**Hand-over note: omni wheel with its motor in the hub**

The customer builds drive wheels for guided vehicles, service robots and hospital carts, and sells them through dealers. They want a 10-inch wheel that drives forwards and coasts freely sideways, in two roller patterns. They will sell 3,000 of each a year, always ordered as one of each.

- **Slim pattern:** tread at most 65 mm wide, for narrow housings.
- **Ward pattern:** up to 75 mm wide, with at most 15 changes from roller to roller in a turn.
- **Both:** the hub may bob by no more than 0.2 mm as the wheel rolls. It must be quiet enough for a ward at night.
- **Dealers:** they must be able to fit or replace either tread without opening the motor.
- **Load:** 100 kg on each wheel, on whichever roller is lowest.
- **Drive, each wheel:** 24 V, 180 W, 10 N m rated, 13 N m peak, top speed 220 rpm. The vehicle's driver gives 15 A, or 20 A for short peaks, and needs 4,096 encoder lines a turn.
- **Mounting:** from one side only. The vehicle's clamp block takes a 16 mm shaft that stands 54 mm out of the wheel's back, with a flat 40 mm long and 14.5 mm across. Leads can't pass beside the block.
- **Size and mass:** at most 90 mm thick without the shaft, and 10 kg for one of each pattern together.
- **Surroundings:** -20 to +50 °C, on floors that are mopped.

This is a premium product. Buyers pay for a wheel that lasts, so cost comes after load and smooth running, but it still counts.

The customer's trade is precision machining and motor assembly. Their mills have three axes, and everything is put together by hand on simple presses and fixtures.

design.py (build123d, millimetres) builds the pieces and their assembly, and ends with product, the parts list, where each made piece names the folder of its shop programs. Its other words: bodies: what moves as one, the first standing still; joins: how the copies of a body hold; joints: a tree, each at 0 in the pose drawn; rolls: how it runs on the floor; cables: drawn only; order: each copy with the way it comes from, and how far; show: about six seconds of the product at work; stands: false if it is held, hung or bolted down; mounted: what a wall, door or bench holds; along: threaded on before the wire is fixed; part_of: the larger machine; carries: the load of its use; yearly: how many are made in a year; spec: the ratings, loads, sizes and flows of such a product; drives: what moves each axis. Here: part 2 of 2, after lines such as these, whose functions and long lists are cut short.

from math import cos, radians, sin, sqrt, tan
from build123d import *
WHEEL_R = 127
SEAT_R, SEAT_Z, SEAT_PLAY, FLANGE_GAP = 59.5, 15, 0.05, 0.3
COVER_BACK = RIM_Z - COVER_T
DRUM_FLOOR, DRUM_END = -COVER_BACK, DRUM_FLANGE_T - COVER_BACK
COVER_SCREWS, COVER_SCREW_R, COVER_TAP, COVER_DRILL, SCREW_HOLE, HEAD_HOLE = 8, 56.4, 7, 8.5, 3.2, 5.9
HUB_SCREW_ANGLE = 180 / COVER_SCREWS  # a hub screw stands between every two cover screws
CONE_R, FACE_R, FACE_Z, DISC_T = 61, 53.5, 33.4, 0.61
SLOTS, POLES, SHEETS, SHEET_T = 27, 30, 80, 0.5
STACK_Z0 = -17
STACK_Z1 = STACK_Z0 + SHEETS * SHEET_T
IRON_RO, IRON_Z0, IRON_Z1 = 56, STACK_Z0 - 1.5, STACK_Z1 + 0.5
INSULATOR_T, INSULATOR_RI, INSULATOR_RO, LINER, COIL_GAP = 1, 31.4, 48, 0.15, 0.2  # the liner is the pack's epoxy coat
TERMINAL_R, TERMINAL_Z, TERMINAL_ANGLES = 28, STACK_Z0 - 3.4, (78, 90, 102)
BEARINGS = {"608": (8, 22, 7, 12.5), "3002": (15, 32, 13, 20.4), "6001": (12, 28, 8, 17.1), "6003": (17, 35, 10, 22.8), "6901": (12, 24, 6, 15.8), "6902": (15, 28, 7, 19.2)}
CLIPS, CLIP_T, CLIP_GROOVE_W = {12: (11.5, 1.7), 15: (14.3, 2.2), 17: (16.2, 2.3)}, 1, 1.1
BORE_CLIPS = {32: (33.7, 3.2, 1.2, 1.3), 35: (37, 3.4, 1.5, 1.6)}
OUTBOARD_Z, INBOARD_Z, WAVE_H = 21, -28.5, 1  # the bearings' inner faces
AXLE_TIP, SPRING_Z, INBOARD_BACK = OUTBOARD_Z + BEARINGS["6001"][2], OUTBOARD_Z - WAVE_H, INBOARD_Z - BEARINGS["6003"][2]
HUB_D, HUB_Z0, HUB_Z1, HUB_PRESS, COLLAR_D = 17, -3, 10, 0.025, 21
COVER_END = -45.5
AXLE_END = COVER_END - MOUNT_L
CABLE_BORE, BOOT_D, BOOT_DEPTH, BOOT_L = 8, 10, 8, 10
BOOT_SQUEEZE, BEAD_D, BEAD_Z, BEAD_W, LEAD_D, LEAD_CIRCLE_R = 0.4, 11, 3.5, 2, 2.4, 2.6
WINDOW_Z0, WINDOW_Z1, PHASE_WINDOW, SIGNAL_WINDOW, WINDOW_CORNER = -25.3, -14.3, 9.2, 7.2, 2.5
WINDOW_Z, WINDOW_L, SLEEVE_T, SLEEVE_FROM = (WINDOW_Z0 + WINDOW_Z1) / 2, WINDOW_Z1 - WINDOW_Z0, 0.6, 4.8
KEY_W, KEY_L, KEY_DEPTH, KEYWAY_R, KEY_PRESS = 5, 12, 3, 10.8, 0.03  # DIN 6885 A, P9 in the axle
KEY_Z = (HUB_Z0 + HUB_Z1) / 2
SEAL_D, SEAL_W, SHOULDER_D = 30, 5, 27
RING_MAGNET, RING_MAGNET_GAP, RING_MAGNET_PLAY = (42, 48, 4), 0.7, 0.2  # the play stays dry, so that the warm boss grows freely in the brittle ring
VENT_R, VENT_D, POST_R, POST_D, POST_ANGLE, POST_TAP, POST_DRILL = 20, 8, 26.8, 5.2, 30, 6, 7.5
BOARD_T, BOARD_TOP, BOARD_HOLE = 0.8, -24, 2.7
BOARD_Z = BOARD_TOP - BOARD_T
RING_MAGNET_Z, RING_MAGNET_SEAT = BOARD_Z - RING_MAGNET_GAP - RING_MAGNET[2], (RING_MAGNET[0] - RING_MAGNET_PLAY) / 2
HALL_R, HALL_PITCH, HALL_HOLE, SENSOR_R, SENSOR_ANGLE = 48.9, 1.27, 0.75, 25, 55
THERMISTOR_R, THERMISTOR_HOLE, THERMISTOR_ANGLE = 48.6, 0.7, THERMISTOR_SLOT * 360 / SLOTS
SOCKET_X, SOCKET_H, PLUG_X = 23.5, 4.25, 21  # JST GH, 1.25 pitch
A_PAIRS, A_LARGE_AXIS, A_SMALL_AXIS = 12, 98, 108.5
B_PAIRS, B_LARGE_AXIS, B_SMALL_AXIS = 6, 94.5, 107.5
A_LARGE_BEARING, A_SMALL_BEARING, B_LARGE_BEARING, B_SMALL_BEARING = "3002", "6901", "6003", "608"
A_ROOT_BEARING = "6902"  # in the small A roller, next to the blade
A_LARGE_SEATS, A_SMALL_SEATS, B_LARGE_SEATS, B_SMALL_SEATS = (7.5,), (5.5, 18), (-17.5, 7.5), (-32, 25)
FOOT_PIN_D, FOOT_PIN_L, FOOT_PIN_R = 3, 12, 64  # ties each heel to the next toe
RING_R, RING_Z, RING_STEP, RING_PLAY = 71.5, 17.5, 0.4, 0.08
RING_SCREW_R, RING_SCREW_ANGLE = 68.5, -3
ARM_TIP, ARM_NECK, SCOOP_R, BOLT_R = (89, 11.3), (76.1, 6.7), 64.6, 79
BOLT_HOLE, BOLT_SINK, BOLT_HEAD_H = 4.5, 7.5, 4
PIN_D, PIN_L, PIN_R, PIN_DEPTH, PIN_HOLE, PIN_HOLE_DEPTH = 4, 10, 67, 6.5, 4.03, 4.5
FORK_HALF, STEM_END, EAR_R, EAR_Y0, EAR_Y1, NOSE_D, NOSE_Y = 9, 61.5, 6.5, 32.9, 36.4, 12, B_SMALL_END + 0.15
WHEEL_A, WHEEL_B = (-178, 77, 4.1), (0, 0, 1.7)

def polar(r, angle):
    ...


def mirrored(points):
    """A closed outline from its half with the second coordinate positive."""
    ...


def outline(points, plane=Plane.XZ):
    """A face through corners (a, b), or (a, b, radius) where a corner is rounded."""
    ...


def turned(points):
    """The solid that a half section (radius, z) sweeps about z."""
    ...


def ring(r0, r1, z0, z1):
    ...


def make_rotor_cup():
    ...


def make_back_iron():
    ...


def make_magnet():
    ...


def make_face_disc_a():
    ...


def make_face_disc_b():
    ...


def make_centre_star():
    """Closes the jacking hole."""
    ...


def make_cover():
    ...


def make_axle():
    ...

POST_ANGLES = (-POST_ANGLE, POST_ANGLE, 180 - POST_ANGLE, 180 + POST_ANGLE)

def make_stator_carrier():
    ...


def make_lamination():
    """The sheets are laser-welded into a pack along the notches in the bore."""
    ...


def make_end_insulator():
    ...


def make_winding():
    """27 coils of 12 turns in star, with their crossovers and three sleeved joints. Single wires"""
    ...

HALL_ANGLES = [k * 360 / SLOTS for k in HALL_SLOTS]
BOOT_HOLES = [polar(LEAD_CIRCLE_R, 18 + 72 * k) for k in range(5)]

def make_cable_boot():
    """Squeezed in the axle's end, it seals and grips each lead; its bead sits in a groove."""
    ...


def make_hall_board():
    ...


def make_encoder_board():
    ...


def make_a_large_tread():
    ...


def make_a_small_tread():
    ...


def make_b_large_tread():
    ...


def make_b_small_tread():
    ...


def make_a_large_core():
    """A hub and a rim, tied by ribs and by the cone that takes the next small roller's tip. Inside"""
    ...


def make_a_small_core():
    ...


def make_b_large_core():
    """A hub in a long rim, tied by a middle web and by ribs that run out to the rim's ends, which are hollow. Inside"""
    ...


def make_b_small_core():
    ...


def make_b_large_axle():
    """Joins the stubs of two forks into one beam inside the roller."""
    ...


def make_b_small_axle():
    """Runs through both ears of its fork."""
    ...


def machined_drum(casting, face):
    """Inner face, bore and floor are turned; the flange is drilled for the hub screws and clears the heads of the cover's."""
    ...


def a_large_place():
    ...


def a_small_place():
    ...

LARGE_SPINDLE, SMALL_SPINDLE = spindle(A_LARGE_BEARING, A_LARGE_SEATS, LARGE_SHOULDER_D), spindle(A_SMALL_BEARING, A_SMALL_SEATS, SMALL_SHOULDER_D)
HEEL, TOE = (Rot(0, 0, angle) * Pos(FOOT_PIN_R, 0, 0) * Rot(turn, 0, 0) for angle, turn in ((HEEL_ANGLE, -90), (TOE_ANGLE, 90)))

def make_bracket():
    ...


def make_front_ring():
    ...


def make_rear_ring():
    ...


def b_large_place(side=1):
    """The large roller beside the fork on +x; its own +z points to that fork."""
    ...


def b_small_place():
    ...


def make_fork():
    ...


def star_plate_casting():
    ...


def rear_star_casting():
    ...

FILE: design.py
def pin_holes():
    """Blind, from a star plate's inner face."""
    r = PIN_HOLE / 2
    hole = turned([(0, FORK_HALF), (r + 0.3, FORK_HALF), (r, FORK_HALF + 0.3), (r, FORK_HALF + PIN_HOLE_DEPTH), (0, FORK_HALF + PIN_HOLE_DEPTH)])
    return [Pos(*polar(PIN_R, k * 360 / B_PAIRS)) * hole for k in range(B_PAIRS)]


def make_star_plate():
    with BuildPart() as plate:
        add(star_plate_casting())
        add(turned([(0, 0), (WHEEL_R, 0), (WHEEL_R, FORK_HALF), (SEAT_R + 0.3, FORK_HALF), (SEAT_R, FORK_HALF + 0.3), (SEAT_R, SEAT_Z), (0, SEAT_Z)]), mode=Mode.SUBTRACT)
        add(pin_holes(), mode=Mode.SUBTRACT)
    return plate.part


def make_rear_star_plate():
    with BuildPart() as plate:
        add(machined_drum(rear_star_casting(), FORK_HALF))
        add(pin_holes(), mode=Mode.SUBTRACT)
    return plate.part


# ---------------------------------------------------------------- bought parts


def ball_rows(size, play=0.0):
    bore, outside, width, _ = BEARINGS[size]
    rows = (0.28, 0.72) if size == "3002" else (0.5,)
    return [Pos(0, 0, row * width) * Torus((bore + outside) / 4, 0.13 * (outside - bore) + play, mode=Mode.PRIVATE) for row in rows]


def make_inner_ring(size):
    bore, _, width, inner = BEARINGS[size]
    with BuildPart() as race:
        add(turned([(bore / 2 + 0.3, 0), (inner / 2, 0), (inner / 2, width), (bore / 2 + 0.3, width), (bore / 2, width - 0.3), (bore / 2, 0.3)]))
        add(ball_rows(size, 0.03), mode=Mode.SUBTRACT)
    return race.part


def make_outer_ring(size):
    """With its balls and both seals."""
    bore, outside, width, inner = BEARINGS[size]
    r, gap, land, seal = outside / 2, inner / 2 + 0.25, outside / 2 - 0.13 * (outside - bore), 0.4
    with BuildPart() as race:
        add(turned([(gap, 0), (r - 0.3, 0), (r, 0.3), (r, width - 0.3), (r - 0.3, width), (gap, width), (gap, width - seal), (land, width - seal), (land, seal), (gap, seal)]))
        add(ball_rows(size))
    return race.part


def make_circlip(shaft):
    groove, width = CLIPS[shaft]
    with BuildPart() as clip:
        with BuildSketch():
            Circle(groove / 2 + width)
            with Locations(*[(groove / 2 + 1.6, side * 2.3) for side in (1, -1)]):
                Circle(1.6)
            Circle(groove / 2, mode=Mode.SUBTRACT)
            Rectangle(shaft, 1.2, align=(Align.MIN, Align.CENTER), mode=Mode.SUBTRACT)
        extrude(amount=CLIP_T)
    return clip.part


def make_bore_clip(bore):
    groove, width, thickness, _ = BORE_CLIPS[bore]
    with BuildPart() as clip:
        with BuildSketch():
            Circle(groove / 2)
            Circle(groove / 2 - width, mode=Mode.SUBTRACT)
            with Locations(polar(groove / 2 - 3.2, 24), polar(groove / 2 - 3.2, -24)):
                Circle(2.2)
            Rectangle(bore, 6.4, align=(Align.MIN, Align.CENTER), mode=Mode.SUBTRACT)
        extrude(amount=thickness)
    return clip.part


def make_cap_screw(d, length):
    r, key = {2.5: (2.25, 2), 3: (2.75, 2.5), 4: (3.5, 3)}[d]
    with BuildPart() as screw:
        add(turned([(0, d), (r - 0.1 * d, d), (r, 0.9 * d), (r, 0), (d / 2, 0), (d / 2, 0.12 * d - length), (0.38 * d, -length), (0, -length)]))
        with BuildSketch(Plane.XY.offset(d)):
            RegularPolygon(key / 2, 6, major_radius=False)
        extrude(amount=-0.55 * d, mode=Mode.SUBTRACT)
    return screw.part


def make_drive_pin():
    """Only its lower half grips."""
    r = PIN_D / 2
    return turned([(0, 0), (r - 0.3, 0), (r + 0.04, 0.5), (r + 0.04, PIN_L / 2 - 1), (r, PIN_L / 2), (r, PIN_L - 0.4), (r - 0.4, PIN_L), (0, PIN_L)])


def make_foot_pin():
    """As it sits, with its slot closed"""
    r, end = FOOT_PIN_D / 2 + 0.02, FOOT_PIN_L / 2
    return turned(mirrored([(r, end - 0.6), (r - 0.25, end), (r - 0.6, end)]))


def make_key():
    with BuildPart() as key:
        with BuildSketch(Plane.XZ):
            SlotOverall(KEY_L, KEY_W, rotation=90)
        extrude(amount=-KEY_W)
    return key.part


def make_wave_washer():
    return ring(6.15, 8.4, 0, WAVE_H)


def make_shaft_seal():
    r, lip = SEAL_D / 2 + 0.1, 8.3
    return turned([(9.2, 0), (r, 0), (r, SEAL_W), (r - 2, SEAL_W), (r - 2, 1.4), (10.4, 1.4), (10, SEAL_W - 0.5), (8.9, SEAL_W - 0.5), (lip, 3.6), (lip, 3.2)])


def make_encoder_magnet():
    return ring(RING_MAGNET[0] / 2, RING_MAGNET[1] / 2, 0, RING_MAGNET[2])


def make_window_sleeve(width):
    """Keeps the leads off the edges of a window in the axle."""
    with BuildPart() as sleeve:
        with BuildSketch(Plane.YZ.offset(SLEEVE_FROM)):
            RectangleRounded(width + 0.1, WINDOW_L + 0.1, WINDOW_CORNER)
            RectangleRounded(width - 2 * SLEEVE_T, WINDOW_L - 2 * SLEEVE_T, WINDOW_CORNER - SLEEVE_T, mode=Mode.SUBTRACT)
        extrude(amount=COLLAR_D / 2 + 1 - SLEEVE_FROM)
    return sleeve.part


def make_hall_latch():
    """A flat TO-92 that stands on the board and reaches into a slot's mouth."""
    with BuildPart() as latch:
        with Locations((0, 0, STACK_Z0 + 2 - BOARD_Z)):
            Box(1.5, 4, 3.1)
        with Locations(*[(0, k * HALL_PITCH, -1) for k in (-1, 0, 1)]):
            Box(0.45, 0.45, STACK_Z0 + 2 - BOARD_Z, align=(Align.CENTER, Align.CENTER, Align.MIN))
    return latch.part


def make_thermistor():
    """A glass bead on two sleeved leads; it lies on the coils in a slot's mouth."""
    stack, y = STACK_Z0 - BOARD_Z, HALL_PITCH
    wire = [(y - 0.15, -1), (y + 0.15, -1), (y + 0.15, 3), (0.5, stack - 1), (0.5, stack + 1), (0.2, stack + 1), (0.2, stack - 1), (y - 0.15, 3)]
    with BuildPart() as sensor:
        extrude(outline(wire, Plane.YZ), 0.15, both=True)
        with Locations((0, 0, stack + 2)):
            Cylinder(0.75, 4)
        mirror(about=Plane.XZ)
    return sensor.part


def make_angle_sensor():
    """A QFN-16 that reads the ring magnet through its board."""
    with BuildPart() as chip:
        Box(3, 3, 0.9, align=(Align.CENTER, Align.CENTER, Align.MIN))
    return chip.part


def plug_body(half):
    """The plug, with the rib that keys it."""
    with BuildPart() as plug:
        extrude(outline([(-half, 0.6), (half, 0.6), (half, 3), (2.2, 3), (2.2, 3.6), (-2.2, 3.6), (-2.2, 3), (-half, 3)], Plane.YZ.offset(PLUG_X)), 5.5, dir=(1, 0, 0))
    return plug.part


def make_board_plug():
    return plug_body(4.25)


def make_board_socket():
    with BuildPart() as socket:
        with Locations((SOCKET_X, 0, 0)):
            Box(4.05, 10.75, SOCKET_H, align=(Align.MIN, Align.CENTER, Align.MIN))
        add(plug_body(4.23), mode=Mode.SUBTRACT)
    return socket.part


def line_plug(width, height, length, ways, pitch, contact):
    """A plug whose leads enter at z = 0; one chamfered edge keys it."""
    x, y = width / 2, height / 2
    with BuildPart() as plug:
        extrude(outline([(-x, -y), (x, -y), (x, 0.4 * y), (x - 0.6 * y, y), (-x, y)], Plane.XY), length, dir=(0, 0, -1))
        with BuildSketch(Plane.XY.offset(-length)), GridLocations(pitch, 0, ways, 1):
            Circle(contact / 2)
        extrude(amount=length / 2, mode=Mode.SUBTRACT)
    return plug.part


# All three pass through the cover's bearing and seal, so the cover comes off with the leads whole
def make_phase_plug():
    return line_plug(11.4, 5.2, 14, 3, 3.5, 2)


def make_hall_plug():
    return line_plug(13.8, 4.5, 6.85, 6, 2, 1)


def make_encoder_plug():
    return line_plug(11.8, 4.5, 6.85, 5, 2, 1)


# ---------------------------------------------------------------- places

HUBS = [Pos(x, y, WHEEL_R) * Rot(90, 0, 0) for x, y, _ in (WHEEL_A, WHEEL_B)]
RING_A, RING_B = (hub * Rot(0, 0, wheel[2]) for hub, wheel in zip(HUBS, (WHEEL_A, WHEEL_B)))
CUPS = [RING_A * Rot(0, 0, 90), RING_B * Rot(0, 0, 270)]
BRACKETS = [RING_A * Rot(0, 0, k * 360 / A_PAIRS) for k in range(A_PAIRS)]
FORKS = [RING_B * Rot(0, 0, k * 360 / B_PAIRS) for k in range(B_PAIRS)]
A_LARGE, A_SMALL = [b * a_large_place() for b in BRACKETS], [b * a_small_place() for b in BRACKETS]
B_LARGE, B_SMALL = [f * b_large_place() for f in FORKS], [f * b_small_place() for f in FORKS]
HALL_BOARDS = [hub * Pos(0, 0, BOARD_Z) for hub in HUBS]
ENCODER_BOARDS = [board * Rot(0, 0, 180) for board in HALL_BOARDS]
BOARDS = [board for pair in zip(HALL_BOARDS, ENCODER_BOARDS) for board in pair]
FLIP = Rot(180, 0, 0)
TAIL_START, TAIL_L, SIGNAL_PLUG_X = AXLE_END - BOOT_L - 2, 40, 14  # short leads, whose plugs go into the vehicle's harness
PLUG_Z = TAIL_START - TAIL_L


def up(z):
    return Pos(0, 0, z)


def seated(rollers, seats):
    return [roller * up(z) for roller in rollers for z in seats]


if __name__ == "__main__":
    cup, iron, magnet, cover, lid = make_rotor_cup(), make_back_iron(), make_magnet(), make_cover(), make_centre_star()
    axle, carrier, lamination, insulator, winding = make_axle(), make_stator_carrier(), make_lamination(), make_end_insulator(), make_winding()
    hall_board, encoder_board, latch, socket, plug = make_hall_board(), make_encoder_board(), make_hall_latch(), make_board_socket(), make_board_plug()
    key, washer, seal, ring_magnet, boot = make_key(), make_wave_washer(), make_shaft_seal(), make_encoder_magnet(), make_cable_boot()
    phase_sleeve, signal_sleeve = make_window_sleeve(PHASE_WINDOW), make_window_sleeve(SIGNAL_WINDOW)
    phase_plug, hall_plug, encoder_plug, thermistor = make_phase_plug(), make_hall_plug(), make_encoder_plug(), make_thermistor()
    angle_sensor = make_angle_sensor()
    bracket, fork, large_axle, small_axle, pin, foot_pin = make_bracket(), make_fork(), make_b_large_axle(), make_b_small_axle(), make_drive_pin(), make_foot_pin()
    treads = make_a_large_tread(), make_a_small_tread(), make_b_large_tread(), make_b_small_tread()
    cores = make_a_large_core(), make_a_small_core(), make_b_large_core(), make_b_small_core()
    inner, outer = {size: make_inner_ring(size) for size in BEARINGS}, {size: make_outer_ring(size) for size in BEARINGS}
    clips, bore_clips = {shaft: make_circlip(shaft) for shaft in CLIPS}, {bore: make_bore_clip(bore) for bore in BORE_CLIPS}
    cover_screw, hub_screw = make_cap_screw(3, 10), make_cap_screw(3, 14)
    board_screw, ring_screw, plate_bolt = make_cap_screw(2.5, 6), make_cap_screw(3, 35), make_cap_screw(4, 10)

    assembly = Compound(children=[
        *[hub * axle for hub in HUBS],  # Axle
        *[hub * Pos(0, HUB_D / 2 - KEY_DEPTH, KEY_Z) * key for hub in HUBS],  # Key
        *[hub * carrier for hub in HUBS],  # Stator carrier
        *[hub * up(HUB_Z1) * clips[17] for hub in HUBS],  # Carrier circlip
        *[hub * up(STACK_Z1 - (k + 1) * SHEET_T) * lamination for hub in HUBS for k in range(SHEETS)],  # Lamination
        *[hub * up(z) * insulator for hub in HUBS for z in (STACK_Z1, STACK_Z0 - INSULATOR_T)],  # End insulator
        *[hub * winding for hub in HUBS],  # Winding
        *[board * hall_board for board in HALL_BOARDS],  # Hall board
        *[board * Rot(0, 0, a) * Pos(HALL_R, 0) * latch for board in HALL_BOARDS for a in HALL_ANGLES],  # Hall latch
        *[board * Rot(0, 0, THERMISTOR_ANGLE) * Pos(THERMISTOR_R, 0) * thermistor for board in HALL_BOARDS],  # Thermistor
        *[board * encoder_board for board in ENCODER_BOARDS],  # Encoder board
        *[board * Rot(0, 0, SENSOR_ANGLE) * Pos(SENSOR_R, 0, BOARD_T) * angle_sensor for board in ENCODER_BOARDS],  # Angle sensor
        *[board * up(BOARD_T) * socket for board in BOARDS],  # Board socket
        *[board * up(BOARD_T) * plug for board in BOARDS],  # Board plug
        *[hub * Pos(*polar(POST_R, a), BOARD_Z) * FLIP * board_screw for hub in HUBS for a in POST_ANGLES],  # Board screw
        *[hub * up(AXLE_END) * boot for hub in HUBS],  # Cable boot
        *[hub * up(WINDOW_Z) * Rot(0, 0, 90) * phase_sleeve for hub in HUBS],  # Phase grommet
        *[hub * up(WINDOW_Z) * Rot(0, 0, a) * signal_sleeve for hub in HUBS for a in (0, 180)],  # Signal grommet
        *[hub * up(PLUG_Z) * phase_plug for hub in HUBS],  # Phase plug
        *[hub * Pos(SIGNAL_PLUG_X, 0, PLUG_Z) * hall_plug for hub in HUBS],  # Hall plug
        *[hub * Pos(-SIGNAL_PLUG_X, 0, PLUG_Z) * encoder_plug for hub in HUBS],  # Encoder plug
        *[hub * up(OUTBOARD_Z) * inner["6001"] for hub in HUBS],  # Outboard bearing inner
        *[hub * up(OUTBOARD_Z) * outer["6001"] for hub in HUBS],  # Outboard bearing outer
        *[hub * up(INBOARD_BACK) * inner["6003"] for hub in HUBS],  # Inboard bearing inner
        *[hub * up(INBOARD_BACK) * outer["6003"] for hub in HUBS],  # Inboard bearing outer
        *[hub * up(INBOARD_BACK - CLIP_T) * clips[17] for hub in HUBS],  # Axle circlip
        CUPS[0] * cup,  # Rotor cup A-1
        CUPS[1] * cup,  # Rotor cup B-1
        *[place * iron for place in CUPS],  # Back iron
        *[place * Rot(0, 0, k * 360 / POLES) * up(IRON_Z1) * magnet for place in CUPS for k in range(0, POLES, 2)],  # North magnet
        *[place * Rot(0, 0, k * 360 / POLES) * up(IRON_Z1) * magnet for place in CUPS for k in range(1, POLES, 2)],  # South magnet
        *[hub * up(SPRING_Z) * washer for hub in HUBS],  # Wave washer
        CUPS[0] * up(FACE_Z) * make_face_disc_a(),  # Face disc A-1
        CUPS[1] * up(FACE_Z) * make_face_disc_b(),  # Face disc B-1
        *[place * up(FACE_Z) * lid for place in CUPS],  # Centre star
        *[place * cover for place in CUPS],  # Cover
        *[place * up(INBOARD_Z) * bore_clips[35] for place in CUPS],  # Cover circlip
        *[place * up(COVER_END) * seal for place in CUPS],  # Shaft seal
        *[place * up(RING_MAGNET_Z) * ring_magnet for place in CUPS],  # Encoder magnet
        *[place * spot * up(COVER_BACK) * FLIP * cover_screw for place in CUPS for spot in PolarLocations(COVER_SCREW_R, COVER_SCREWS)],  # Cover screw
        *[place * spot * up(-DRUM_END) * FLIP * hub_screw for place in CUPS for spot in PolarLocations(COVER_SCREW_R, COVER_SCREWS, HUB_SCREW_ANGLE)],  # Hub screw
        *[place * bracket for place in BRACKETS],  # Bracket
        *[place * HEEL * foot_pin for place in BRACKETS],  # Foot pin
        RING_A * make_front_ring(),  # Front ring-1
        RING_A * FLIP * make_rear_ring(),  # Rear ring-1
        *[place * Pos(*polar(RING_SCREW_R, RING_SCREW_ANGLE), -RING_Z) * FLIP * ring_screw for place in BRACKETS],  # Ring screw
        *[place * treads[0] for place in A_LARGE],  # A large tread
        *[place * cores[0] for place in A_LARGE],  # A large core
        *[place * inner[A_LARGE_BEARING] for place in seated(A_LARGE, A_LARGE_SEATS)],  # A large bearing inner
        *[place * outer[A_LARGE_BEARING] for place in seated(A_LARGE, A_LARGE_SEATS)],  # A large bearing outer
        *[place * FLIP * bore_clips[32] for place in seated(A_LARGE, A_LARGE_SEATS)],  # A large bore clip
        *[place * up(LARGE_SPINDLE[3]) * clips[15] for place in A_LARGE],  # A large circlip
        *[place * treads[1] for place in A_SMALL],  # A small tread
        *[place * cores[1] for place in A_SMALL],  # A small core
        *[place * inner[A_ROOT_BEARING] for place in seated(A_SMALL, A_SMALL_SEATS[:1])],  # A small root bearing inner
        *[place * outer[A_ROOT_BEARING] for place in seated(A_SMALL, A_SMALL_SEATS[:1])],  # A small root bearing outer
        *[place * inner[A_SMALL_BEARING] for place in seated(A_SMALL, A_SMALL_SEATS[1:])],  # A small bearing inner
        *[place * outer[A_SMALL_BEARING] for place in seated(A_SMALL, A_SMALL_SEATS[1:])],  # A small bearing outer
        *[place * up(SMALL_SPINDLE[3]) * clips[12] for place in A_SMALL],  # A small circlip
        *[place * fork for place in FORKS],  # Fork
        *[place * side * Pos(PIN_R, 0, FORK_HALF - PIN_DEPTH) * pin for place in FORKS for side in (Pos(), FLIP)],  # Drive pin
        RING_B * make_star_plate(),  # Star plate-1
        RING_B * FLIP * make_rear_star_plate(),  # Rear star plate-1
        *[place * side * Pos(BOLT_R, 0, SEAT_Z - BOLT_HEAD_H) * plate_bolt for side in (Pos(), FLIP) for place in FORKS],  # Plate bolt
        *[place * treads[2] for place in B_LARGE],  # B large tread
        *[place * cores[2] for place in B_LARGE],  # B large core
        *[place * large_axle for place in B_LARGE],  # B large axle
        *[place * treads[3] for place in B_SMALL],  # B small tread
        *[place * cores[3] for place in B_SMALL],  # B small core
        *[place * small_axle for place in B_SMALL],  # B small axle
        *[place * inner[B_LARGE_BEARING] for place in seated(B_LARGE, B_LARGE_SEATS)],  # B large bearing inner
        *[place * outer[B_LARGE_BEARING] for place in seated(B_LARGE, B_LARGE_SEATS)],  # B large bearing outer
        *[place * inner[B_SMALL_BEARING] for place in seated(B_SMALL, B_SMALL_SEATS)],  # B small bearing inner
        *[place * outer[B_SMALL_BEARING] for place in seated(B_SMALL, B_SMALL_SEATS)],  # B small bearing outer
    ])

# ---------------------------------------------------------------- how it goes together


def copies(piece, each, owner):
    """The copies of a piece that belong to one wheel, roller or board."""
    return [f"{piece}-{owner * each + k + 1}" for k in range(each)]


def one(piece, owner):
    return f"{piece}-{owner + 1}"


def point(place, x=0, y=0, z=0):
    return [round(v, 3) for v in (place * Pos(x, y, z)).position]


def way(place, x=0, y=0, z=0):
    return [round(v, 6) for v in ((place * Pos(x, y, z)).position - place.position).normalized()]


def put(names, place, x=0, y=0, z=0, travel=40):
    return {"put": [names] if isinstance(names, str) else names, "from": way(place, x, y, z), "travel": travel}


def bearing(name, index):
    return [one(f"{name} inner", index), one(f"{name} outer", index)]


# Every roller: kind, number, wheel, place, and how many bearings it has
ROLLERS = [
    *[("A large", k, "A", place, len(A_LARGE_SEATS)) for k, place in enumerate(A_LARGE)],
    *[("A small", k, "A", place, len(A_SMALL_SEATS)) for k, place in enumerate(A_SMALL)],
    *[("B large", k, "B", place, len(B_LARGE_SEATS)) for k, place in enumerate(B_LARGE)],
    *[("B small", k, "B", place, len(B_SMALL_SEATS)) for k, place in enumerate(B_SMALL)]]


def roller_name(kind, k):
    return f"{kind} roller {k + 1}"


def roller_clips(kind, k):
    return [one("A large bore clip", k)] if kind == "A large" else []


def roller_bearings(kind, k, count):
    """Inner and outer ring of each bearing, in order along the roller's axis."""
    if kind == "A small":
        return [bearing("A small root bearing", k), bearing("A small bearing", k)]
    return [bearing(f"{kind} bearing", count * k + n) for n in range(count)]


def roller_body(kind, k, wheel, place, count):
    return [one(f"{kind} tread", k), one(f"{kind} core", k), *[outer for _, outer in roller_bearings(kind, k, count)], *roller_clips(kind, k)]


def roller_joins(kind, k, wheel, place, count):
    core = one(f"{kind} core", k)
    return [[one(f"{kind} tread", k), core, "overmould"], *[[outer, core, "press"] for _, outer in roller_bearings(kind, k, count)]]


def roller_group(kind, k, wheel, place, count):
    return {"group": roller_name(kind, k), "steps": [
        {"put": [one(f"{kind} core", k)]}, put(one(f"{kind} tread", k), place, z=1, travel=70),  # it is moulded over the core, not pushed on
        *[put(rings, place, z=2 * n - 1) for n, rings in enumerate(roller_bearings(kind, k, count))], *[put(clip, place, z=-1, travel=10) for clip in roller_clips(kind, k)]]}


def rotor_body(w):
    ab = "AB"[w]
    singles = ("Back iron", "Centre star", "Cover", "Cover circlip", "Shaft seal", "Encoder magnet", "Outboard bearing outer", "Inboard bearing outer")
    return [f"Rotor cup {ab}-1", f"Face disc {ab}-1", *[one(piece, w) for piece in singles],
            *copies("North magnet", POLES // 2, w), *copies("South magnet", POLES // 2, w), *copies("Cover screw", COVER_SCREWS, w), *copies("Hub screw", COVER_SCREWS, w)]


def motor_joins(w):
    ab = "AB"[w]
    cup, iron, cover, axle, carrier = f"Rotor cup {ab}-1", one("Back iron", w), one("Cover", w), one("Axle", w), one("Stator carrier", w)
    sockets, plugs, sheets = copies("Board socket", 2, w), copies("Board plug", 2, w), copies("Lamination", SHEETS, w)
    return [
        [cup, iron, "overmould"],  # die-cast round the knurled iron
        [f"Face disc {ab}-1", cup, "glue"], [one("Centre star", w), cup, "glue"],
        *[[magnet, iron, "glue"] for pole in ("North", "South") for magnet in copies(f"{pole} magnet", POLES // 2, w)],
        [one("Inboard bearing outer", w), cover, "press"], [one("Shaft seal", w), cover, "press"],
        [one("Encoder magnet", w), cover, "glue"],  # by its back face only, in neutral-cure silicone
        [carrier, axle, "press"], [one("Key", w), axle, "press"], [one("Outboard bearing outer", w), cup, "press"],
        [one("Cable boot", w), axle, "snap"],  # its bead springs into the groove
        *[[sheet, under, "weld"] for sheet, under in zip(sheets, sheets[1:])], *[[sheet, carrier, "press"] for sheet in sheets],
        *[[one("Winding", w), plate, "glue"] for plate in copies("End insulator", 2, w)],  # it grips the teeth and is varnished with the stack
        *[[sensor, one("Hall board", w), "solder"] for sensor in (*copies("Hall latch", 3, w), one("Thermistor", w))],
        *[[grommet, axle, "press"] for grommet in (one("Phase grommet", w), *copies("Signal grommet", 2, w))],
        [sockets[0], one("Hall board", w), "solder"], [sockets[1], one("Encoder board", w), "solder"],
        [one("Angle sensor", w), one("Encoder board", w), "solder"],
        *[[plug, socket, "press"] for plug, socket in zip(plugs, sockets)]]  # held by their contacts and a latch

def wheel_steps(w):
    """The motor is closed and tried first. The roller ring goes over it from the back, and comes off again by its eight hub screws."""
    ab, hub = "AB"[w], HUBS[w]
    front = lambda names, travel=40: put(names, hub, z=1, travel=travel)
    back = lambda names, travel=40: put(names, hub, z=-1, travel=travel)
    sockets, plugs, screws, plates = copies("Board socket", 2, w), copies("Board plug", 2, w), copies("Board screw", 4, w), copies("End insulator", 2, w)
    sheets = copies("Lamination", SHEETS, w)
    return [
        {"group": f"Hall unit {ab}", "steps": [
            {"put": [one("Hall board", w)]}, front([*copies("Hall latch", 3, w), one("Thermistor", w)], 10), front(sockets[0], 10), put(plugs[0], hub, x=-1, travel=10)]},
        {"group": f"encoder unit {ab}", "steps": [{"put": [one("Encoder board", w)]}, front(one("Angle sensor", w), 10), front(sockets[1], 10), put(plugs[1], hub, x=1, travel=10)]},
        {"group": f"keyed axle {ab}", "steps": [{"put": [one("Axle", w)]}, put(one("Key", w), hub, y=1, travel=10), back(one("Cable boot", w), 15),
                                                put(one("Phase grommet", w), hub, y=1, travel=10),
                                                *[put(name, hub, x=side, travel=10) for name, side in zip(copies("Signal grommet", 2, w), (1, -1))]]},
        {"group": f"pack {ab}", "steps": [{"put": sheets[:1]}, *[back(sheet, 5) for sheet in sheets[1:]]]},
        {"group": f"stator {ab}", "steps": [
            {"put": [one("Stator carrier", w)]}, back(f"@pack {ab}", 55), front(plates[0], 10), back(plates[1], 15),
            {"put": [one("Winding", w)], "in_place": "wound"}, back(f"@keyed axle {ab}", 60), front(one("Carrier circlip", w), 25), front(one("Wave washer", w), 15),
            back([f"@Hall unit {ab}"], 100), back(screws[:2], 15), back([f"@encoder unit {ab}"], 100), back(screws[2:], 15)]},
        {"group": f"cover {ab}", "steps": [
            {"put": [one("Cover", w)]}, front(bearing("Inboard bearing", w), 20), front(one("Cover circlip", w), 10), front(one("Encoder magnet", w), 10)]},
        {"group": f"motor {ab}", "steps": [
            {"put": [one("Back iron", w)]}, front(f"Rotor cup {ab}-1", 60),  # it is die-cast round the iron, not pushed on
            back(copies("North magnet", POLES // 2, w), 60), back(copies("South magnet", POLES // 2, w), 60),
            front(f"Face disc {ab}-1", 10), back(bearing("Outboard bearing", w), 65), back(f"@stator {ab}", 70), back(f"@cover {ab}", 95),
            back(copies("Cover screw", COVER_SCREWS, w), 15), back(one("Axle circlip", w), 80), back(one("Shaft seal", w), 80), front(one("Centre star", w), 10)]},
        {"group": f"wheel {ab}", "steps": [{"put": [f"@motor {ab}"]}, back(f"@ring {ab}", 150), back(copies("Hub screw", COVER_SCREWS, w), 20)]}]


def ring_a_steps():
    """Brackets are pinned toe to heel into two half rings, which close on two parallel pins; a single last bracket could not enter.
    Both rings sit on a mandrel of the barrel's size while their screws are tightened."""
    half = A_PAIRS // 2
    units = [{"group": f"bracket unit {k + 1}", "steps": [
        {"put": [one("Bracket", k)]}, put(one("Foot pin", k), BRACKETS[k] * HEEL, z=1, travel=15),
        put("@" + roller_name("A large", k), A_LARGE[k], z=1), put(one("A large circlip", k), A_LARGE[k], z=1, travel=15),
        put("@" + roller_name("A small", k), A_SMALL[k], z=1), put(one("A small circlip", k), A_SMALL[k], z=1, travel=15)]} for k in range(A_PAIRS)]
    halves = [{"group": f"half ring A{n + 1}", "steps": [
        {"put": [f"@bracket unit {n * half + 1}"]},
        *[put(f"@bracket unit {k + 1}", BRACKETS[k - 1] * HEEL, z=1) for k in range(n * half + 1, (n + 1) * half)]]} for n in (0, 1)]
    return [*units, *halves, {"group": "ring A", "steps": [
        {"put": ["@half ring A1"]}, put("@half ring A2", BRACKETS[half - 1] * HEEL, z=1, travel=60),
        put("Front ring-1", RING_A, z=1), put("Rear ring-1", RING_A, z=-1), put(copies("Ring screw", A_PAIRS, 0), RING_A, z=-1, travel=60)]}]


def ring_b_steps():
    """Forks are pressed stub to stub, each pair round a large roller, into two halves, which close on two parallel axles.
    Both plates sit on a mandrel of the barrel's size while their bolts are tightened."""
    fork = lambda k: f"@fork unit {k + 1}"
    large = lambda k: "@" + roller_name("B large", k)
    chain = lambda first: [{"put": [fork(first)]}, *[put(name, B_LARGE[k], z=-1, travel=55) for k in (first, first + 1) for name in (large(k), fork(k + 1))]]
    units = [{"group": fork(k)[1:], "steps": [
        {"put": [one("Fork", k)]}, *[put(pin, FORKS[k], z=side, travel=15) for pin, side in zip(copies("Drive pin", 2, k), (1, -1))],
        put(one("B large axle", k), B_LARGE[k], z=-1, travel=20),
        put("@" + roller_name("B small", k), FORKS[k], x=1), put(one("B small axle", k), B_SMALL[k], z=1, travel=80)]} for k in range(B_PAIRS)]
    return [*units, {"group": "half ring B", "steps": chain(3)}, {"group": "ring B", "steps": [
        *chain(0), put(large(2), B_LARGE[2], z=-1, travel=55), put(large(5), B_LARGE[5], z=1, travel=55), put("@half ring B", B_LARGE[2], z=-1, travel=60),
        put("Star plate-1", RING_B, z=1), put("Rear star plate-1", RING_B, z=-1),
        put(copies("Plate bolt", B_PAIRS, 0), RING_B, z=1), put(copies("Plate bolt", B_PAIRS, 1), RING_B, z=-1)]}]


LEAD_BEND = 8


def lead(w, hole, lane, bend_z, heading, ends, plug_x, finish):
    """One lead: from its plug into the axle, along its lane in the bore, out through a window, and on to its terminal."""
    hub, (x, y), (hx, hy) = HUBS[w], lane, heading
    straight = [(plug_x, 0, PLUG_Z), *[(*BOOT_HOLES[hole], z) for z in (TAIL_START, AXLE_END, AXLE_END + BOOT_DEPTH + 2)], (x, y, COVER_END)]
    through = [(at, (0, 0, 1)) for at in straight]
    for angle in (0, 45, 90):
        out, rise = LEAD_BEND * (1 - cos(radians(angle))), LEAD_BEND * sin(radians(angle))
        through.append(((x + hx * out, y + hy * out, bend_z + rise), (hx * sin(radians(angle)), hy * sin(radians(angle)), cos(radians(angle)))))
    return {"d": LEAD_D, "finish": finish, "through": [["frame", point(hub, *at), way(hub, *along)] for at, along in through + ends]}


def leads(w):
    phases = [lead(w, k + 1, (-2.5 * k, 0.9), WINDOW_Z0 - 0.8, (0, 1), [((*polar(TERMINAL_R, a), TERMINAL_Z), (*polar(1, a), 0))], -3.5 * k, colour + " plastic")
              for k, a, colour in zip((-1, 0, 1), TERMINAL_ANGLES, ("yellow", "green", "blue"))]
    signals = [lead(w, 4 if k > 0 else 3, (1.3 * k, -1.5), WINDOW_Z0 - 2.5, (k, 0), [((k * PLUG_X, 0, BOARD_TOP + SOCKET_H / 2), (k, 0, 0))], k * SIGNAL_PLUG_X, "black rubber") for k in (1, -1)]
    return phases + signals


def made(folder, material, finish):
    return {"folder": folder, "material": material, "finish": finish}


def bought(name, material, finish, grams, **more):
    return {"bought": name, "material": material, "finish": finish, "grams": grams, **more}


BEARING_NAMES = {"Outboard bearing": "6001", "Inboard bearing": "6003", "A small root bearing": A_ROOT_BEARING, "A small bearing": A_SMALL_BEARING,
                 "B large bearing": B_LARGE_BEARING, "B small bearing": B_SMALL_BEARING}
ROLLER_KINDS = ("A large", "A small", "B large", "B small")

product = {
    "name": "Omni wheel hub motors, 10 inch, twelve-pair and six-pair",
    "yearly": 3000,
    "pieces": {
        "Axle": made("axle", "alloy steel 42CrMo4", "blackened steel"),
        "Stator carrier": made("stator_carrier", "aluminium A380", "aluminium"),
        "Lamination": made("lamination", "electrical steel M400-50A", "steel"),
        "End insulator": made("end_insulator", "PET", "white plastic"),
        "Cable boot": made("cable_boot", "rubber EPDM", "black rubber"),
        "Hall board": made("hall_board", "FR4", "green plastic"),
        "Encoder board": made("encoder_board", "FR4", "green plastic"),
        "Rotor cup A": made("rotor_cup", "aluminium A380", "#1c1c1c paint"),
        "Rotor cup B": made("rotor_cup", "aluminium A380", "#303030 paint"),
        "Back iron": made("back_iron", "mild steel S235", "steel"),
        "Face disc A": made("face_disc_a", "aluminium 5052-H32", "aluminium"),
        "Face disc B": made("face_disc_b", "aluminium 5052-H32", "aluminium"),
        "Centre star": made("centre_star", "aluminium 5052-H32", "aluminium"),
        "Cover": made("cover", "aluminium A380", "#1c1c1c paint"),
        "Bracket": made("bracket", "aluminium 7075-T6", "aluminium"),
        "Front ring": made("front_ring", "aluminium 6061-T6", "#1c1c1c paint"),
        "Rear ring": made("rear_ring", "aluminium A380", "#1c1c1c paint"),
        "Fork": made("fork", "alloy steel 42CrMo4", "#1c1c1c paint"),
        "Star plate": made("star_plate", "aluminium A380", "#1c1c1c paint"),
        "Rear star plate": made("rear_star_plate", "aluminium A380", "#1c1c1c paint"),
        "B large axle": made("b_large_axle", "bolt steel 23MnB4", "zinc steel"),
        "B small axle": made("b_small_axle", "bolt steel 23MnB4", "zinc steel"),
        **{f"{kind} tread": made(kind.lower().replace(" ", "_") + "_tread", "TPU", "black rubber") for kind in ROLLER_KINDS},
        **{f"{kind} core": made(kind.lower().replace(" ", "_") + "_core", "PA6-GF30", "black plastic") for kind in ROLLER_KINDS},
        **{f"{name} {part}": {"bought": f"BEARING {size}"} for name, size in BEARING_NAMES.items() for part in ("inner", "outer")},
        **{f"A large bearing {part}": bought("double-row angular contact ball bearing 3002-2RS 15 x 32 x 13", "bearing steel 100Cr6", "steel", grams) for part, grams in (("inner", 14), ("outer", 30))},
        "Winding": bought("enamelled copper wire 4 x 0.65, class H, three-phase motor winding 24 V 15 A 180 W, varnished", "copper", "copper", 405),
        "North magnet": bought("NdFeB N42SH arc magnet 41 x 10 x 2.5, north inside", "NdFeB", "nickel", 7.9),
        "South magnet": bought("NdFeB N42SH arc magnet 41 x 10 x 2.5, south inside", "NdFeB", "nickel", 7.9),
        "Encoder magnet": bought("NdFeB N42SH ring magnet 48 x 42 x 4, 16 poles on its face", "NdFeB", "nickel", 13),
        "Thermistor": bought("NTC thermistor 100k, glass bead 1.5, to 250 C", "glass and tinned copper", "clear", 0.03),
        "Hall latch": bought("Hall latch SS41F, TO-92S, 5 V", "epoxy and tinned copper", "black plastic", 0.1),
        "Angle sensor": bought("angle sensor MPS MA730, QFN-16, 3.3 V, set to 512 lines a pole pair", "epoxy and tinned copper", "black plastic", 0.03),
        "Board socket": bought("JST SM06B-GHS-TB socket, 6 ways, 1 A", "PA6 and tinned brass", "white plastic", 0.3),
        "Board plug": bought("JST GHR-06V-S plug, 6 ways, 1 A", "PBT and tinned brass", "white plastic", 0.2),
        "Phase plug": bought("MR30 plug, 3 poles, 15 A rated, 30 A peak", "PA6 and brass", "yellow plastic", 1.5),
        "Hall plug": bought("JST PHR-6 plug, 6 ways, 2 A", "PA6 and tinned brass", "white plastic", 0.5),
        "Encoder plug": bought("JST PHR-5 plug, 5 ways, 2 A", "PA6 and tinned brass", "white plastic", 0.4),
        "Phase grommet": bought("silicone sleeving 11.5 x 0.6, cut 7 long", "silicone", "white rubber", 0.2),
        "Signal grommet": bought("silicone sleeving 10.3 x 0.6, cut 7 long", "silicone", "white rubber", 0.2),
        "Shaft seal": bought("radial shaft seal 17 x 30 x 5", "rubber NBR", "black rubber", 4),
        "Wave washer": bought("wave spring washer 12.3 x 16.8, free height 1.9, 60 N at 1", "spring steel", "blackened steel", 0.6),
        "Key": bought("parallel key DIN 6885 A 5 x 5 x 12", "steel C45", "steel", 2.1),
        "Carrier circlip": bought("circlip DIN 471 17 x 1", "spring steel", "blackened steel", 0.8, flexible=True),
        "Axle circlip": bought("circlip DIN 471 17 x 1", "spring steel", "blackened steel", 0.8, flexible=True),
        "Cover circlip": bought("circlip DIN 472 35 x 1.5", "spring steel", "blackened steel", 3.5, flexible=True),
        "A large bore clip": bought("circlip DIN 472 32 x 1.2", "spring steel", "blackened steel", 2.2, flexible=True),
        "A large circlip": bought("circlip DIN 471 15 x 1", "spring steel", "blackened steel", 0.7, flexible=True),
        "A small circlip": bought("circlip DIN 471 12 x 1", "spring steel", "blackened steel", 0.5, flexible=True),
        "Drive pin": bought("grooved pin ISO 8745 4 x 10", "free-cutting steel 11SMnPb30", "steel", 1),
        "Foot pin": bought("spring pin ISO 8752 3 x 12", "spring steel", "blackened steel", 0.4),
        # Every screw takes medium thread-locker, and the cover's joint a film of silicone; neither is drawn
        "Board screw": {"bought": "ISO4762 M2.5x6"},
        "Cover screw": {"bought": "ISO4762 M3x10", "finish": "zinc steel"},
        "Hub screw": {"bought": "ISO4762 M3x14", "finish": "zinc steel"},
        "Ring screw": {"bought": "ISO4762 M3x35", "finish": "zinc steel"},
        "Plate bolt": {"bought": "ISO4762 M4x10", "finish": "zinc steel"},
    },
    "bodies": {
        "frame": copies("Axle", 2, 0),
        "wheel A": [*rotor_body(0), "Front ring-1", "Rear ring-1",
                    *[c for piece in ("Bracket", "Ring screw", "Foot pin", "A large circlip", "A small circlip", "A large bearing inner") for c in copies(piece, A_PAIRS, 0)],
                    *copies("A small root bearing inner", A_PAIRS, 0), *copies("A small bearing inner", A_PAIRS, 0)],
        "wheel B": [*rotor_body(1), "Star plate-1", "Rear star plate-1",
                    *[c for piece in ("Fork", "B large axle", "B small axle") for c in copies(piece, B_PAIRS, 0)],
                    *[c for piece in ("Plate bolt", "Drive pin", "B large bearing inner", "B small bearing inner") for c in copies(piece, 2 * B_PAIRS, 0)]],
        **{roller_name(*roller[:2]): roller_body(*roller) for roller in ROLLERS},
    },
    "joins": [
        *motor_joins(0), *motor_joins(1), *[join for roller in ROLLERS for join in roller_joins(*roller)],
        *[[one("Foot pin", k), one("Bracket", n % A_PAIRS), "press"] for k in range(A_PAIRS) for n in (k, k + 1)],
        *[[one("B large axle", k), one("Fork", n % B_PAIRS), "press"] for k in range(B_PAIRS) for n in (k, k + 1)],
        *[[pin, one("Fork", k), "press"] for k in range(B_PAIRS) for pin in (*copies("Drive pin", 2, k), one("B small axle", k))],
    ],
    "joints": [
        *[{"name": f"drive {ab}", "type": "hinge", "on": "frame", "moves": f"wheel {ab}", "at": point(hub), "axis": way(hub, z=1)} for ab, hub in zip("AB", HUBS)],
        *[{"name": roller_name(kind, k), "type": "hinge", "on": f"wheel {wheel}", "moves": roller_name(kind, k), "at": point(place), "axis": way(place, z=1)}
          for kind, k, wheel, place, _ in ROLLERS],
    ],
    # 0.68 N m per ampere of phase amplitude: 10 N m at 15 A (10.4 rms, 46 W in the cold winding) and 13 N m at 20 A; no gearing and no brake
    # 180 W is the rated torque up to 172 rpm, and 7.8 N m at the top speed of 220
    "drives": [{"joint": f"drive {ab}", "by": [one("Winding", w), one("Back iron", w)], "rated": 10, "peak": 13, "speed": 220 * 6, "brake": False} for w, ab in enumerate("AB")],
    # Rails, for each wheel, from the vehicle's servo driver, which also holds the fuse, the contactor and the stop input:
    #   24 V three-phase (20 to 36 V), 15 A rated, 20 A peak: phase plug, three leads of 1.5 mm2, the winding's sleeved joints
    #   5 V, 25 mA: Hall plug, six-core cable (5 V, 0 V, U, V, W, temperature), Hall board with its three latches and the winding's thermistor;
    #     to the driver's Hall and temperature inputs, which cut the current back from 120 C and off at 130
    #   5 V, 15 mA: encoder plug, screened five-core cable (5 V, 0 V, A, B, Z), encoder board; to the driver's encoder input, 4096 lines a turn
    #   3.3 V, 12 mA: the encoder board's regulator, for its angle sensor
    "cables": leads(0) + leads(1),
    "order": [
        *[roller_group(*roller) for roller in ROLLERS], *ring_a_steps(), *ring_b_steps(), *wheel_steps(0), *wheel_steps(1),
        {"put": ["@wheel B"]}, {"put": ["@wheel A"], "from": [-1, 0, 0], "travel": 120},
        {"put": [c for piece in ("Phase plug", "Hall plug", "Encoder plug") for c in copies(piece, 2, 0)], "from": [0, 1, 0], "travel": 20},  # fitted once the leads are through the boot
    ],
    "rolls": {"along": [1, 0, 0], "wheels": [[f"drive {ab}", *[one(f"{kind} tread", k) for kind, k, wheel, *_ in ROLLERS if wheel == ab]] for ab in "AB"]},
    "show": [
        {"move": {"roll": 400}, "seconds": 2.2},
        {"move": {roller_name(*roller[:2]): 360 for roller in ROLLERS}, "seconds": 1.6},
        {"move": {"roll": 0, **{roller_name(*roller[:2]): 720 for roller in ROLLERS}}, "seconds": 2.2},
    ],
    "stands": False,
    "mounted": copies("Axle", 2, 0),
    "part_of": "guided vehicle",
    # The floor bears 100 kg on the lowest roller of each wheel
    "carries": [{"on": [lowest], "newtons": 981, "way": [0, 0, 1]} for lowest in ("A small tread-10", "B large tread-5")],
    "spec": {"grams": 10000, "volts": 24, "watts": 360,
             "loads": [{"joint": f"drive {ab}", "newton_metres": 13} for ab in "AB"]},
}
